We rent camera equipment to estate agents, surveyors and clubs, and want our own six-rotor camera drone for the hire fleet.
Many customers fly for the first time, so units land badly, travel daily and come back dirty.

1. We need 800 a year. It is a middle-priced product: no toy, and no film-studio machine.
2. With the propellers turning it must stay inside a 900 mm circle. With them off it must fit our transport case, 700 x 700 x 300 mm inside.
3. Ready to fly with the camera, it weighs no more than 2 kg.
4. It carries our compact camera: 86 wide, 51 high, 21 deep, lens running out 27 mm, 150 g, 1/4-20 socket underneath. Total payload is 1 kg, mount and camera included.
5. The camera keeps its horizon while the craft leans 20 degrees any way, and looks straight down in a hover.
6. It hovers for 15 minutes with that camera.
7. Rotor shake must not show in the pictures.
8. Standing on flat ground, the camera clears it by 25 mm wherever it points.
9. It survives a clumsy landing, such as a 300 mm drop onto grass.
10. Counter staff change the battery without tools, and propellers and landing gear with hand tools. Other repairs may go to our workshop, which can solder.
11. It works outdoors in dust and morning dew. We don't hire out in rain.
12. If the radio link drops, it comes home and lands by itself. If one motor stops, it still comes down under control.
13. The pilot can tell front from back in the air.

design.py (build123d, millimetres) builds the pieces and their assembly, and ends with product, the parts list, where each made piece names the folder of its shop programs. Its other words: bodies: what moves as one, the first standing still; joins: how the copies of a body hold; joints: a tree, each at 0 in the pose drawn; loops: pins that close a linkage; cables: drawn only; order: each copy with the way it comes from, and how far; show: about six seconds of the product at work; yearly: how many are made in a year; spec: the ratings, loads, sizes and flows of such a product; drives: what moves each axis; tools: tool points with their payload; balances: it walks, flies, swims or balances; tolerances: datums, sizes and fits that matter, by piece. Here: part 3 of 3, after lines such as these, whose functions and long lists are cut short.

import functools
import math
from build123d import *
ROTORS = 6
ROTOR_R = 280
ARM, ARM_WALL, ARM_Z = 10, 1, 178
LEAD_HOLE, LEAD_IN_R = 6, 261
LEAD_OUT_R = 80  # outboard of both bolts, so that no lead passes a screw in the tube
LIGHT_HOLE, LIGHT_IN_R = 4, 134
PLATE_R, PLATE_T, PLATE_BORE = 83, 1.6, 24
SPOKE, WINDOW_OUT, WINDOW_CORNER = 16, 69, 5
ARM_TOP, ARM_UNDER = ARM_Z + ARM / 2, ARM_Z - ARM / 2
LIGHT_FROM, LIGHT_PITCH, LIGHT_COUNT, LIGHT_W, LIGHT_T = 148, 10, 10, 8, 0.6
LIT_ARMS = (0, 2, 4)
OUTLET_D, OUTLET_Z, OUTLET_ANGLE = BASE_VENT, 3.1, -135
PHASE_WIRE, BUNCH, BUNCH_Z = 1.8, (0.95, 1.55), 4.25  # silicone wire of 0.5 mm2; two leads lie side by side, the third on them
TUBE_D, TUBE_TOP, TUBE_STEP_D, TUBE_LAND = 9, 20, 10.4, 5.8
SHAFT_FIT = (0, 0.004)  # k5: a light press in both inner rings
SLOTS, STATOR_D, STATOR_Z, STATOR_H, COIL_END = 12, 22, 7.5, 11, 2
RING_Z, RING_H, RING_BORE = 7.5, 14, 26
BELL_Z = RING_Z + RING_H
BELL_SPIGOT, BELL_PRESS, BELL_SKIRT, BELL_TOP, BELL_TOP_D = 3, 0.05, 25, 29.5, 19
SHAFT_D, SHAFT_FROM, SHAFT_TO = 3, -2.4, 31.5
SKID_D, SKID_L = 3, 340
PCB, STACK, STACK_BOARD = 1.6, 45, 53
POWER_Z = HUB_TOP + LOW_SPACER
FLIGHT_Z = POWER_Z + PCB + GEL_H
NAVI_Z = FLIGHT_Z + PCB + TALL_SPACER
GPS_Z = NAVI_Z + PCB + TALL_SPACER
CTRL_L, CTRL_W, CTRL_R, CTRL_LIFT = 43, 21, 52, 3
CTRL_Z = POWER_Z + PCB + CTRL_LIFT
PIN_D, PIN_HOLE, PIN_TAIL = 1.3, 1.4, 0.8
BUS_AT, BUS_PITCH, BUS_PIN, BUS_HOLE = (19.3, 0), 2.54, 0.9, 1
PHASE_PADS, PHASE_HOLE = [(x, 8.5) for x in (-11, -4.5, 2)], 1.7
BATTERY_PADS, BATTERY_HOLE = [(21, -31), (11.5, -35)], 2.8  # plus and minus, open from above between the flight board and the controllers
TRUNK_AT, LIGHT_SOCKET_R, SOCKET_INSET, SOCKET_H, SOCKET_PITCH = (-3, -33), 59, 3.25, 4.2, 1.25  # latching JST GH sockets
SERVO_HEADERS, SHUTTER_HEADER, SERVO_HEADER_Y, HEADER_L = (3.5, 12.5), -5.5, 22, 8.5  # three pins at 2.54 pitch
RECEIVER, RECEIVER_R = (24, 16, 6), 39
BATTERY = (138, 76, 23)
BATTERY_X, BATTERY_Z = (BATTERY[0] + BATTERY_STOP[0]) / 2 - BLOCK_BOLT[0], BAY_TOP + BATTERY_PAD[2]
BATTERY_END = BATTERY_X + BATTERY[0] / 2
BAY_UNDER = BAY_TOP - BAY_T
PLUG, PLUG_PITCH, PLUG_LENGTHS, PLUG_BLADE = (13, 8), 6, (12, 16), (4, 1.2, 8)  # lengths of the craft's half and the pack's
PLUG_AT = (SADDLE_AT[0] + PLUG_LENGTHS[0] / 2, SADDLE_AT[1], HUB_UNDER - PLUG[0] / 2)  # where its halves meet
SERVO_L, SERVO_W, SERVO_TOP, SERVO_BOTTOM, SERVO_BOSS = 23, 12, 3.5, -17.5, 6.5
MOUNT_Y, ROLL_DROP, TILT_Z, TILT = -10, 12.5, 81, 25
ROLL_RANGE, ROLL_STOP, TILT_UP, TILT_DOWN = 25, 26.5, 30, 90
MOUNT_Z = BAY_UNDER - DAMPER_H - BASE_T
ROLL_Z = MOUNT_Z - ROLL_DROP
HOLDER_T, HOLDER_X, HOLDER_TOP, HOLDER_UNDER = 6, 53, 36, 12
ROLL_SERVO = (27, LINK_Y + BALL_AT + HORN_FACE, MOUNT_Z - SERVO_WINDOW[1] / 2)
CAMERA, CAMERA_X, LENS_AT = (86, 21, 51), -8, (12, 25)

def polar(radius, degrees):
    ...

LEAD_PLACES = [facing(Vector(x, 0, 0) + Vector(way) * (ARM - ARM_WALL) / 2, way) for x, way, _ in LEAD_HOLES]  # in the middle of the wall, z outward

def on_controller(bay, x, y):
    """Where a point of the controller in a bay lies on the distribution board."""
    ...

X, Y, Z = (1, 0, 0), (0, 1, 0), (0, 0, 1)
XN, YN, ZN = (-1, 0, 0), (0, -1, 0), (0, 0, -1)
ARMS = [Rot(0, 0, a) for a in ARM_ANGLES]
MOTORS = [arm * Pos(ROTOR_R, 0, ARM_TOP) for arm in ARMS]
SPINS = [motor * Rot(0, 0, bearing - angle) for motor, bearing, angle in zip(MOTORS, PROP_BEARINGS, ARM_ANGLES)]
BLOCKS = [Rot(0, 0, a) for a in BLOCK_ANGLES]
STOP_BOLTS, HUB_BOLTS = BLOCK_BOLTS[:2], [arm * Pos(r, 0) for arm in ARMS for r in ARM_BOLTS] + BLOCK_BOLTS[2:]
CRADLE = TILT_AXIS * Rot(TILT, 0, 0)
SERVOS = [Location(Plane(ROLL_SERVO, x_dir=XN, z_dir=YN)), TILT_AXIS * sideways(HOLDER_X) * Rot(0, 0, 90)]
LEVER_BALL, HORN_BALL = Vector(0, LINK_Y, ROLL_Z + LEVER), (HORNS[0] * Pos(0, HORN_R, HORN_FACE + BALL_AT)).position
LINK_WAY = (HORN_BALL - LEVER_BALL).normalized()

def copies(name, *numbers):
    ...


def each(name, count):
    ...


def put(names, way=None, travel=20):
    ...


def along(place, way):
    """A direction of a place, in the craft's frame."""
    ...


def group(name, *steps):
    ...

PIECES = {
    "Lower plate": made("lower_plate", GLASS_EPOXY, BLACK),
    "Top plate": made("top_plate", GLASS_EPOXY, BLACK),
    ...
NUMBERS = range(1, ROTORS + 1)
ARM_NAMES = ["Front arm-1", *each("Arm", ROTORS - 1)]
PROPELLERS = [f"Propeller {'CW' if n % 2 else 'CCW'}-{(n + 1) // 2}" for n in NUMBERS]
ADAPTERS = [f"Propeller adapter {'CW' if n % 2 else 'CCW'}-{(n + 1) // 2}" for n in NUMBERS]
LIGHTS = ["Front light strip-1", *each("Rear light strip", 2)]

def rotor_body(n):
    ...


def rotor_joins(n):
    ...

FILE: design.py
def arm_steps(n):
    """Builds one motor and screws it to its arm. With its lower bearing in, the base stands on an anvil that backs its foot and the inner ring; the shaft is pressed down to the floor of the anvil's recess.
    It stays on that floor while a flat sleeve presses the upper bearing home by both rings. Then the shaft's end stands alone on a flat anvil, with the base hanging free in a loose guide,
    and the bell is pressed on, set screw toward the flat, down to a stop in the press that leaves its boss clear of the upper inner ring: the force runs down the shaft, past the balls.
    The shim is picked to fill the room above the clip, and the rotor is balanced with a dab of epoxy in its bell. The leads are drawn through before the grommets are slipped along them."""
    spin, pair = SPINS[n - 1], (2 * n - 1, 2 * n)
    lower, upper = ([f"Bearing {ring} ring-{k}" for ring in ("outer", "inner")] for k in pair)
    lit = [k for k, arm in enumerate(LIT_ARMS) if arm == n - 1]
    return [
        group(f"bell {n}", put(f"End bell-{n}"), put(f"Flux ring-{n}", ZN, 30), put(f"Rotor magnets-{n}", ZN, 30)),
        group(f"motor {n}", put(f"Motor base-{n}"), put(lower, ZN), put(f"Motor shaft-{n}", Z, 30), put(upper, Z), put([f"Stator core-{n}", f"Stator winding-{n}"], Z, 30), put(f"Lead sleeve-{n}", Z),
              put(f"@bell {n}", Z, 30), put(f"Set screw-{n}", along(spin, X), 16), put(ADAPTERS[n - 1], Z), put(copies("Adapter screw", 3 * n - 2, 3 * n - 1, 3 * n), Z),
              put(f"Shim-{n}", ZN), put(f"Shaft clip-{n}", along(spin, XN))),
        group(f"arm {n}", put(ARM_NAMES[n - 1]), *(put(f"Lead grommet-{k}", along(ARMS[n - 1] * hole, Z), 6) for k, hole in zip(pair, LEAD_PLACES)),
              put(f"@motor {n}", Z), put(copies("Wide washer", *pair), ZN), put(copies("Motor screw", *pair), ZN),
              *(put(name, ZN) for k in lit for name in (f"Small grommet-{k + 1}", LIGHTS[k]))),
    ]


def servo_steps(n):
    out = along(SERVOS[n - 1], Z)
    return [put([f"Servo case-{n}", f"Servo output-{n}"], -out, 25), put(copies("Servo screw", 2 * n - 1, 2 * n), -out, 25), put(f"Servo horn-{n}", out), put(f"Horn screw-{n}", out)]


CRADLE_UP = along(CRADLE, Z)
# M3 through the tubes is tightened to 0.4 N m, the rotor nuts to 1 N m. Each steel thread that has no locknut gets thread lock, in acetal a kind that plastics bear.
# The link rod grips in its nylon ends, and neither end can turn once it is on its ball.
# The hub is built on a board whose pins hold the screws upright, like studs: they locate each arm and block as it is laid on, and the board's rests carry the arms' tips.
# The socket comes with its two leads; they are led up through both plates, and soldered from above once the distribution board is down.
# The dome is open below, so the circuit boards come with an acrylic conformal coat; each joint that is soldered here is cleaned and brushed over with the same varnish.
# The gel mounts are turned, and held against the spacers, by a thin spanner on their hexagon ends.
# Each strap is woven into the bare battery plate, tail first, up the back slot and down the front one. It then hangs open under the plate, and the bay is empty when the pack slides in.
# The tails, 1.5 thick, cross the seated pack in the 3.5 gap above it: the far one is pushed through from the front, the near one goes on edgewise over the pack's end, behind the saddle.
# Each is led through its buckle under the plate, drawn tight toward the back and pressed shut; the plug comes last. For a change of pack both tails are drawn right out.
ORDER = [
    put("Lower plate-1"), put(each("Standoff", 4), ZN), put(each("Standoff screw", 4), Z), put(each("Guide sleeve", 4), ZN, 35),
    put("Power socket-1", ZN), put("Socket saddle-1", ZN), put(each("Saddle screw", 2), ZN, 30), put(each("Saddle locknut", 2), Z),
    put(each("Gear bracket", 2), ZN), put(each("Bracket screw", 4), ZN), put(each("Bracket locknut", 4), Z), put("Receiver-1", Z),
    put(each("Hub screw", len(HUB_BOLTS)), ZN, 25),
    group("battery plate", put("Battery plate-1"), put(each("Battery pad", 2), Z),
          *({"put": [f"Battery strap-{n}", f"Strap buckle-{n}"], "in_place": "threaded"} for n in (1, 2)), put(each("Mount damper", 4), ZN)),
    put("@battery plate", ZN), put(each("Plate screw", 2), ZN), put("Battery stop-1", XN), put(each("Stop screw", 2), ZN, 55),
    *(step for n in NUMBERS for step in (*arm_steps(n), put(f"@arm {n}", Z))), put(each("Dome block", 3), Z),
    group("top plate", put("Top plate-1"), put(each("Low spacer", 4), Z), put(each("Stack nut", 4), ZN)), put("@top plate", Z, 60),
    put(each("Hub locknut", len(HUB_BOLTS + STOP_BOLTS)), Z),

    *(group(f"controller {n}", put(f"Motor controller-{n}"), put(f"Capacitor-{n}", Z)) for n in NUMBERS),
    group("power ring", put("Distribution board-1"), put(each("Power pin", 2 * ROTORS), Z), put(each("Bus header", ROTORS), Z), *(put(f"@controller {n}", Z) for n in NUMBERS)),
    put("@power ring", Z, 50), put(each("Board damper", 4), Z), put("Flight board-1", Z), put(copies("Tall spacer", 1, 2, 3, 4), Z),
    put("Navigation board-1", Z), put(copies("Tall spacer", 5, 6, 7, 8), Z),
    group("satellite receiver", put("Satellite board-1"), put("Patch antenna-1", Z)), put("@satellite receiver", Z), put(each("Top nut", 4), Z),

    *(step for n, way in ((1, Vector(YN)), (2, Vector(Y))) for step in (
        put(f"Leg arch-{n}", ZN), put(f"Arch clamp-{n}", way), put(copies("Arch screw", 2 * n - 1, 2 * n), way), put(copies("Arch locknut", 2 * n - 1, 2 * n), -way, 5.5))),
    put(each("Skid rod", 2), YN, SKID_L), put(copies("Skid cap", 1, 3), YN), put(copies("Skid cap", 2, 4), Y),

    group("tilt drive", put("Tilt servo holder-1"), *servo_steps(2), put("Cradle cheek-2", XN), put(each("Cheek screw", 2), XN)),
    group("tilt pivot", put("Pivot strip-1"), put("End block-1", X), put(each("Strip screw", 2), XN), put("Tilt bush-1", X), put("Cradle cheek-1", X), put("Tilt pivot screw-1", X), put("Pivot locknut-2", XN)),
    group("roll link", put(["Link end-1", "Link ball-1"]), put("Link rod-1", LINK_WAY), put(["Link end-2", "Link ball-2"], LINK_WAY), put("Lever screw-1", Y)),
    group("roll drive", put("Roll servo yoke-1"), *servo_steps(1), put("@roll link", YN), put("Link screw-1", YN)),
    group("camera mount", put("Bridge plate-2"), put("@tilt drive", YN), put("@tilt pivot", YN), put("@roll drive", Y), put("Lever locknut-1", YN),
          put("Roll sleeve-1", YN), put("Roll hanger-1", YN, 25), put("Bridge plate-1", YN), put("Roll pivot screw-1", YN, 30), {"put": ["Pivot locknut-1"], "path": [(0, 6, 0), (0, 0, -20)]},
          put(each("Bridge screw", 4), YN, 30),
          put(each("Bridge locknut", 4), Y), put("Mount base-1", Z), put(each("Hanger screw", 2), Z), put(each("Yoke screw", 2), Z),
          put("Camera tray-1", -CRADLE_UP), put(each("Tray screw", 4), -CRADLE_UP)),
    put("@camera mount", ZN, 30), put(each("Catch post", 2), ZN), put(each("Catch washer", 2), ZN), put(each("Catch screw", 2), ZN, 30),
    put(["Camera body-1", "Camera lens-1"], along(CRADLE, YN), 40), put("Thumb screw-1", -CRADLE_UP),

    put("Dome-1", Z, 80), *(put(f"Dome screw-{n}", along(place, X)) for n, place in enumerate(BLOCKS, 1)),
    put(PROPELLERS, Z), put(each("Hub washer", ROTORS), Z), put(each("Rotor locknut", ROTORS), Z),
    put("Battery-1", X, 160), put("Battery plug-1", X),
]

RED, BLUE, DARK, GREY = "#d8323c rubber", "#2f4fa8 rubber", "black rubber", "#9a9a9a rubber"
BATTERY_WIRE, FINE_WIRE = 3.6, 1  # over the insulation: silicone wire of 2.5 mm2, thin-wall of 0.14
SERVO_CORES = {-1: "#b8601c rubber", 0: "#8c2024 rubber", 1: "#35241c rubber"}  # signal, plus, minus


def cable(diameter, finish, *points, place=Location(), tight=(), moving=0):
    """A lead along straight runs, bent as widely as the runs allow but at the tight corners; the last few corners ride on the roll frame."""
    points = [(place * Pos(*point)).position for point in points]
    runs = [b - a for a, b in zip(points, points[1:])]
    need = [0, *(math.tan(math.radians(a.get_angle(b)) / 2) for a, b in zip(runs, runs[1:])), 0]
    room = [min(run.length / (a + b), 20 * diameter) for run, a, b in zip(runs, need, need[1:])]
    through = []
    for k, point in enumerate(points):
        reach = 0.98 * need[k] * min(*room[max(k - 1, 0):k + 1], 3.5 * diameter if k in tight else math.inf)
        for side, run in ((-1, k - 1), (1, k)):
            if 0 <= run < len(runs):
                way = runs[run].normalized()
                at = point + way * side * reach
                if not through or (at - through[-1][1]).length > diameter:
                    through.append(["roll frame" if k >= len(points) - moving else "frame", at, way])
    through[-1][1] = points[-1]
    return {"d": diameter, "finish": finish, "through": through}


def beside_arm(point, z):
    """A point of a controller, measured from the middle of the arm that it serves."""
    return (Rot(0, 0, -90 - 180 / ROTORS) * Pos(point[0], CTRL_R + point[1], z - ARM_Z)).position


def motor_leads(arm):
    """Out of the motor's notch, in a loop under the arm, bunched through the tube and both grommets, round the bracket's nut and up to the controller."""
    leads = []
    for k, finish, pad in zip((1, 0, -1), (RED, DARK, BLUE), PHASE_PADS):
        side, outer = BUNCH[0] * k, 0 if k else BUNCH[1]  # the middle lead takes the outside of each bend
        notch = Pos(ROTOR_R, 0, ARM / 2 + BUNCH_Z) * Rot(0, 0, OUTLET_ANGLE) * Pos(0, side, outer)
        up, out, lane = LEAD_IN_R - 0.5 + outer, LEAD_OUT_R + 0.25 - outer, 1.3 + outer
        leads.append(cable(PHASE_WIRE, finish, (notch * Pos(STATOR_D / 2 - 0.5)).position, (notch * Pos(29 + k)).position, (LEAD_IN_R - 6 + 2 * k, -20 + k, -13 - outer),
                           (up, side, -13 - outer), (up, side, lane), (LEAD_IN_R - 16, side, lane), (LEAD_IN_R - 40, lane, side),
                           (out, lane, side), (out, outer - 18, side), beside_arm(pad, ARM_Z + side), beside_arm(pad, CTRL_Z + PCB + PIN_TAIL),
                           place=arm * Pos(0, 0, ARM_Z), tight=[4, 7, 8]))
    return leads


def light_leads(arm):
    """Through the tube beside the motor's leads, up round the edge of the distribution board and into the socket at its corner."""
    leads, lane, under, out = [], -0.3, -(ARM + FINE_WIRE) / 2 - 0.1, LEAD_OUT_R + 1.6
    socket = POWER_Z + PCB + SOCKET_H - ARM_Z
    for k, finish in ((1, RED), (-1, DARK)):
        step, rise = 0.55 * k, (WINDOW_OUT - 3.5 - 0.55 * k, -12.5)
        leads.append(cable(FINE_WIRE, finish, (LIGHT_FROM, step, under), (LIGHT_FROM - 3, step, under), (LIGHT_IN_R + 7, step, -9), (LIGHT_IN_R + 0.5, step, -9), (LIGHT_IN_R + 0.5, step, -2.1), (LIGHT_IN_R - 8, step, -2.1),
                           (LIGHT_IN_R - 20, lane, step), (out, lane, step), (out, -14, step), (*rise, 2.5 + step), (*rise, socket + 7 - step),
                           (LIGHT_SOCKET_R, -k * SOCKET_PITCH / 2, socket + 7 - step), (LIGHT_SOCKET_R, -k * SOCKET_PITCH / 2, socket), place=arm * Pos(0, 0, ARM_Z), tight=[4, 7]))
    return leads


def battery_leads():
    """The craft's pair sweeps down through the middle of both windows to the socket. The pack's pair leaves its end face and turns back to the plug, so that it trails when the pack slides."""
    leads, (x, y, middle), cell = [], PLUG_AT, 8 - BATTERY[1] / 2
    turn = x + PLUG_LENGTHS[1] + (cell - y) / 2
    sweeps = [(24, y, ARM_Z), (22, y - 6, ARM_Z + 1)]
    for side, finish, pad, sweep_at in zip((1, -1), (RED, DARK), BATTERY_PADS, sweeps):
        z, back = middle + side * PLUG_PITCH / 2, x - PLUG_LENGTHS[0]
        low = z - middle + BATTERY_Z + BATTERY[2] / 2
        leads.append(cable(BATTERY_WIRE, finish, (*pad, POWER_Z), (*pad, ARM_Z + (1 + side) / 2), sweep_at, (back - 11 + side, y, z), (back, y, z)))
        leads.append(cable(BATTERY_WIRE, finish, (x + PLUG_LENGTHS[1], y, z), (turn, y, z), (turn, cell, low), (BATTERY_END, cell, low)))
    return leads


def ribbons():
    """Distribution board to flight board at the front, in a loop that leaves the stack free on its mounts, on to the navigation board at the left, and to the satellite board at the right.
    All are wired pin 1 to pin 1; the last takes half a twist, as its upper socket hangs upside down."""
    mouth, bow = STACK_BOARD / 2 - 1, STACK_BOARD / 2 + 9
    flight, navigation, satellite = FLIGHT_Z + PCB + SOCKET_H / 2, NAVI_Z + PCB + SOCKET_H / 2, GPS_Z - SOCKET_H / 2
    four, six = ([(k - (ways - 1) / 2) * SOCKET_PITCH for k in range(ways)] for ways in (4, 6))
    (left, front), foot = TRUNK_AT, POWER_Z + PCB + SOCKET_H
    loop = [(left, front, foot), (left, front, foot + 4.5), (left, front - 12, flight), (left / 2, front - 12, flight + 10), (0, front, flight + 10), (0, -mouth - 4.5, flight), (0, -mouth, flight)]
    return [*(cable(FINE_WIRE, GREY, *loop, place=Pos(x, 0)) for x in six),
            *(cable(FINE_WIRE, GREY, (-mouth, y, flight), (-bow, y, flight), (-bow, y, navigation), (-mouth, y, navigation)) for y in four),
            *(cable(FINE_WIRE, GREY, (mouth, y, navigation), (bow + y, y, navigation), (bow + y, -y, satellite), (mouth, -y, satellite)) for y in four)]


def three_cores(pin, row, way, spread=(0.75, 0.75, -0.5), **more):
    """A servo lead: from a row of three header pins, side by side along a way."""
    return [cable(FINE_WIRE, finish, Vector(pin) + Vector(row) * BUS_PITCH * k, *(Vector(point) + Vector(spread) * k for point in way), **more) for k, finish in SERVO_CORES.items()]


def servo_leads():
    """Over the back of the hub and down through its window; the tilt servo's lead hangs in a loop, for the roll."""
    level, tip = FLIGHT_Z + PCB + BUS_PITCH / 2, SERVO_HEADER_Y + HEADER_L
    drops = [on_controller(ROTORS // 3, x, CTRL_W / 2 + 2.3) for x in (10, 14.5)]
    roll, tilt = ([(x, tip + 11 + 4 * k, level), (*drop, level), (*drop, MOUNT_Z + 4 * k)] for k, (x, drop) in enumerate(zip(SERVO_HEADERS, drops)))
    roll_end = (SERVOS[0] * Pos(0, 0, SERVO_BOTTOM)).position
    tilt_end = (SERVOS[1] * Pos(SERVO_L - SERVO_W / 2, 0, SERVO_BOTTOM / 2)).position
    roll += [roll_end + Vector(0, 20, 0), roll_end]
    tilt += [(HOLDER_X - 5, 58, MOUNT_Z), (HOLDER_X - 2, 36, TILT_Z + 12), tilt_end + Vector(-4, 20, 14), tilt_end + Vector(0, 0, 14), tilt_end]
    return [core for x, way, moving in zip(SERVO_HEADERS, (roll, tilt), (0, 3)) for core in three_cores((x, tip, level), X, way, tight=[2], moving=moving)]


def receiver_leads():
    """Three cores to the latching socket under the flight board. The aerial crosses the hub and hangs from a rear window, in free air under plates and pack."""
    level, face = ARM_UNDER + RECEIVER[2] / 2, RECEIVER[0] / 2 - RECEIVER_R
    window = polar(WINDOW_OUT - 5, 52)
    return [*(cable(FINE_WIRE, finish, (0, -k * SOCKET_PITCH, FLIGHT_Z - SOCKET_H), (0, -k * SOCKET_PITCH, level), (face, -k * SOCKET_PITCH, level)) for k, finish in SERVO_CORES.items()),
            cable(FINE_WIRE, GREY, (face, 4, level), (2, 4, level), (*window, level), (*window, BATTERY_Z + 10), (*polar(PLATE_R, 66), TILT_Z + 20), tight=[2])]


# Rails, and what hangs on them
#   14.8 V, 60 A   battery, T-plug (the only isolator), 2.5 mm2 leads, distribution board, a 15 A fuse and two pins to each controller
#                  motors 1 to 6: 10 A peak, each from its own 12 A bridge by three 0.5 mm2 leads, soldered from above; no encoder, the open phase gives the timing
#                  a controller that loses its supply is cut off the bus by two MOSFETs, and the other five go on
#   14.8 V, 0.25 A a fuse for the lights alone: three strips, 0.04 A each, by two leads and a plug
#   14.8 V, 2 A    a fuse for the flight board alone (0.55 A with both servos stalled): a six-way ribbon, with two 1 A contacts for each pole and the two-wire bus back to the controllers
#   5 V, 2 A       logic converter on the flight board: processor, receiver (0.04 A, sum signal, three-core lead), buzzer (0.15 A), service socket,
#                  navigation and satellite boards (0.1 A, four-way ribbons)
#   5 V, 2 A       servo converter on the flight board, behind a 1 A fuse of its own: roll and tilt servo (0.6 A each, pulses from the timer, three-core leads)
#                  and a header for a shutter release; this camera has none, and runs on its interval timer
#   3.3 V, 0.6 A   a regulator on each stack board: gyros, accelerometers and pressure sensor; compass; satellite module
#   Battery        a flight pack has no cut-out of its own: the flight board measures it, sounds the buzzer, and lands the craft before it is empty; it is charged off the craft
#   Lost link      the motors run on: the flight board holds the craft level and at its height, and the navigation board flies it home and lands it;
#                  without a satellite fix it sinks at 1 m/s by the pressure sensor. The motors stop once it is down
#   Stop           the throttle stick, held in its lower corner, stops the motors; each controller stops by itself if the flight board falls silent
# The plugs on the ribbons and thin leads, and the pack's balancer lead, are left undrawn
CABLES = [*(lead for arm in ARMS for lead in motor_leads(arm)), *(lead for k in LIT_ARMS for lead in light_leads(ARMS[k])),
          *battery_leads(), *ribbons(), *servo_leads(), *receiver_leads()]


def flying(turns):
    """Rotors 1, 3 and 5 turn clockwise from above, the others against them."""
    return {f"rotor {n}": 360 * turns * (-1 if n % 2 else 1) for n in NUMBERS}


product = {
    "name": "Hexacopter camera drone",
    "yearly": 800,
    "pieces": PIECES,
    "bodies": {
        "frame": ["Lower plate-1"],
        **{f"rotor {n}": rotor_body(n) for n in NUMBERS},
        "roll frame": [*each("Bridge plate", 2), "Roll sleeve-1", "Roll pivot screw-1", *each("Pivot locknut", 2), *each("Bridge screw", 4), *each("Bridge locknut", 4), "End block-1",
                       "Tilt servo holder-1", "Pivot strip-1", *each("Strip screw", 2), "Tilt bush-1", "Tilt pivot screw-1", "Servo case-2", *copies("Servo screw", 3, 4),
                       "Link ball-1", "Lever screw-1", "Lever locknut-1"],
        "cradle": [*each("Cradle cheek", 2), *each("Cheek screw", 2), "Camera tray-1", *each("Tray screw", 4), "Camera body-1", "Camera lens-1", "Thumb screw-1",
                   "Servo output-2", "Servo horn-2", "Horn screw-2"],
        "roll horn": ["Servo output-1", "Servo horn-1", "Horn screw-1", "Link ball-2", "Link screw-1"],
        "roll link": [*each("Link end", 2), "Link rod-1"],
    },
    "joins": [
        *(join for n in NUMBERS for join in rotor_joins(n)),
        *([rod, arch, "glue"] for rod in each("Skid rod", 2) for arch in each("Leg arch", 2)),
        *([f"Skid cap-{n}", f"Skid rod-{(n + 1) // 2}", "press"] for n in range(1, 5)),
        *([light, ARM_NAMES[k], "glue"] for light, k in zip(LIGHTS, LIT_ARMS)),
        ["Patch antenna-1", "Satellite board-1", "glue"], *([pad, "Battery plate-1", "glue"] for pad in each("Battery pad", 2)),
        *([f"Guide sleeve-{n}", f"Standoff-{n}", "press"] for n in range(1, 5)),
        *([ball, plate, "snap"] for ball in each("Mount damper", 4) for plate in ("Battery plate-1", "Mount base-1")),
        ["Battery plug-1", "Power socket-1", "press"],  # its leaf springs grip the blades
        ["Receiver-1", "Lower plate-1", "glue"],  # on double-sided foam tape
        *([strap, held, "tie"] for strap in each("Battery strap", 2) for held in ("Battery-1", "Battery plate-1")),  # pulled to 15 N, they press the pack on its pads with 60 N
    ],
    "joints": [
        *({"name": f"rotor {n}", "type": "hinge", "on": "frame", "moves": f"rotor {n}", "at": (MOTORS[n - 1] * Pos(0, 0, TUBE_TOP / 2)).position, "axis": Z} for n in NUMBERS),
        {"name": "camera roll", "type": "hinge", "on": "frame", "moves": "roll frame", "at": (0, MOUNT_Y, ROLL_Z), "axis": Y, "range": [-ROLL_RANGE, ROLL_RANGE]},
        {"name": "camera tilt", "type": "hinge", "on": "roll frame", "moves": "cradle", "at": (CAMERA_X, MOUNT_Y, TILT_Z), "axis": X, "range": [-TILT_UP - TILT, TILT_DOWN - TILT]},
        {"name": "roll horn", "type": "hinge", "on": "frame", "moves": "roll horn", "at": ROLL_SERVO, "axis": Y},
        {"name": "roll link", "type": "hinge", "on": "roll horn", "moves": "roll link", "at": HORN_BALL, "axis": Y},
    ],
    "loops": [{"between": ["roll link", "roll frame"], "at": LEVER_BALL, "axis": Y}],
    "drives": [
        *({"joint": f"rotor {n}", "by": [f"Stator core-{n}", f"Rotor magnets-{n}"], "rated": 0.09, "peak": 0.12, "speed": 48000} for n in NUMBERS),
        {"joint": "camera roll", "by": ["Servo case-1", "Servo output-1"], "rated": 0.17, "peak": 0.28, "speed": 255},  # the least over its range: the link gives 1.13 to 1.57
        {"joint": "camera tilt", "by": ["Servo case-2", "Servo output-2"], "rated": 0.15, "peak": 0.25, "speed": 400},
    ],
    "tools": [{"on": "Battery plate-1", "at": (0, 0, BAY_UNDER), "payload_kg": 1}],  # all that hangs there, mount and camera included
    "balances": True,
    "tolerances": {"End bell": {"features": [{"at": (RING_BORE / 2 + BELL_PRESS / 2, 0, BELL_Z - BELL_SPIGOT / 2), "size": "js7"}]},
                   "Flux ring": {"features": [{"at": (RING_BORE / 2, 0, RING_H / 2), "size": "JS7"}]},
                   "Motor shaft": {"features": [{"at": (SHAFT_D / 2, 0, TUBE_TOP / 2), "size": SHAFT_FIT}]}},
    "cables": CABLES,
    "order": ORDER,
    "show": [
        {"move": flying(2) | {"camera tilt": -TILT - TILT_UP}, "seconds": 1.2, "steady": True},
        {"move": flying(4) | {"camera tilt": 0, "camera roll": ROLL_RANGE}, "seconds": 1.2, "steady": True},
        {"move": flying(6) | {"camera roll": -ROLL_RANGE}, "seconds": 1.2, "steady": True},
        {"move": flying(8) | {"camera tilt": TILT_DOWN - TILT, "camera roll": 0}, "seconds": 1.2, "steady": True},
        {"move": flying(10) | {"camera tilt": 0}, "seconds": 1.2, "steady": True},
    ],
    "spec": {"grams": 1920, "volts": 14.8, "watts": 224, "run_hours": 0.26, "use": "outdoor", "rpm": 5100, "mates": [["Thumb screw-1", "1/4-20"]]},
}
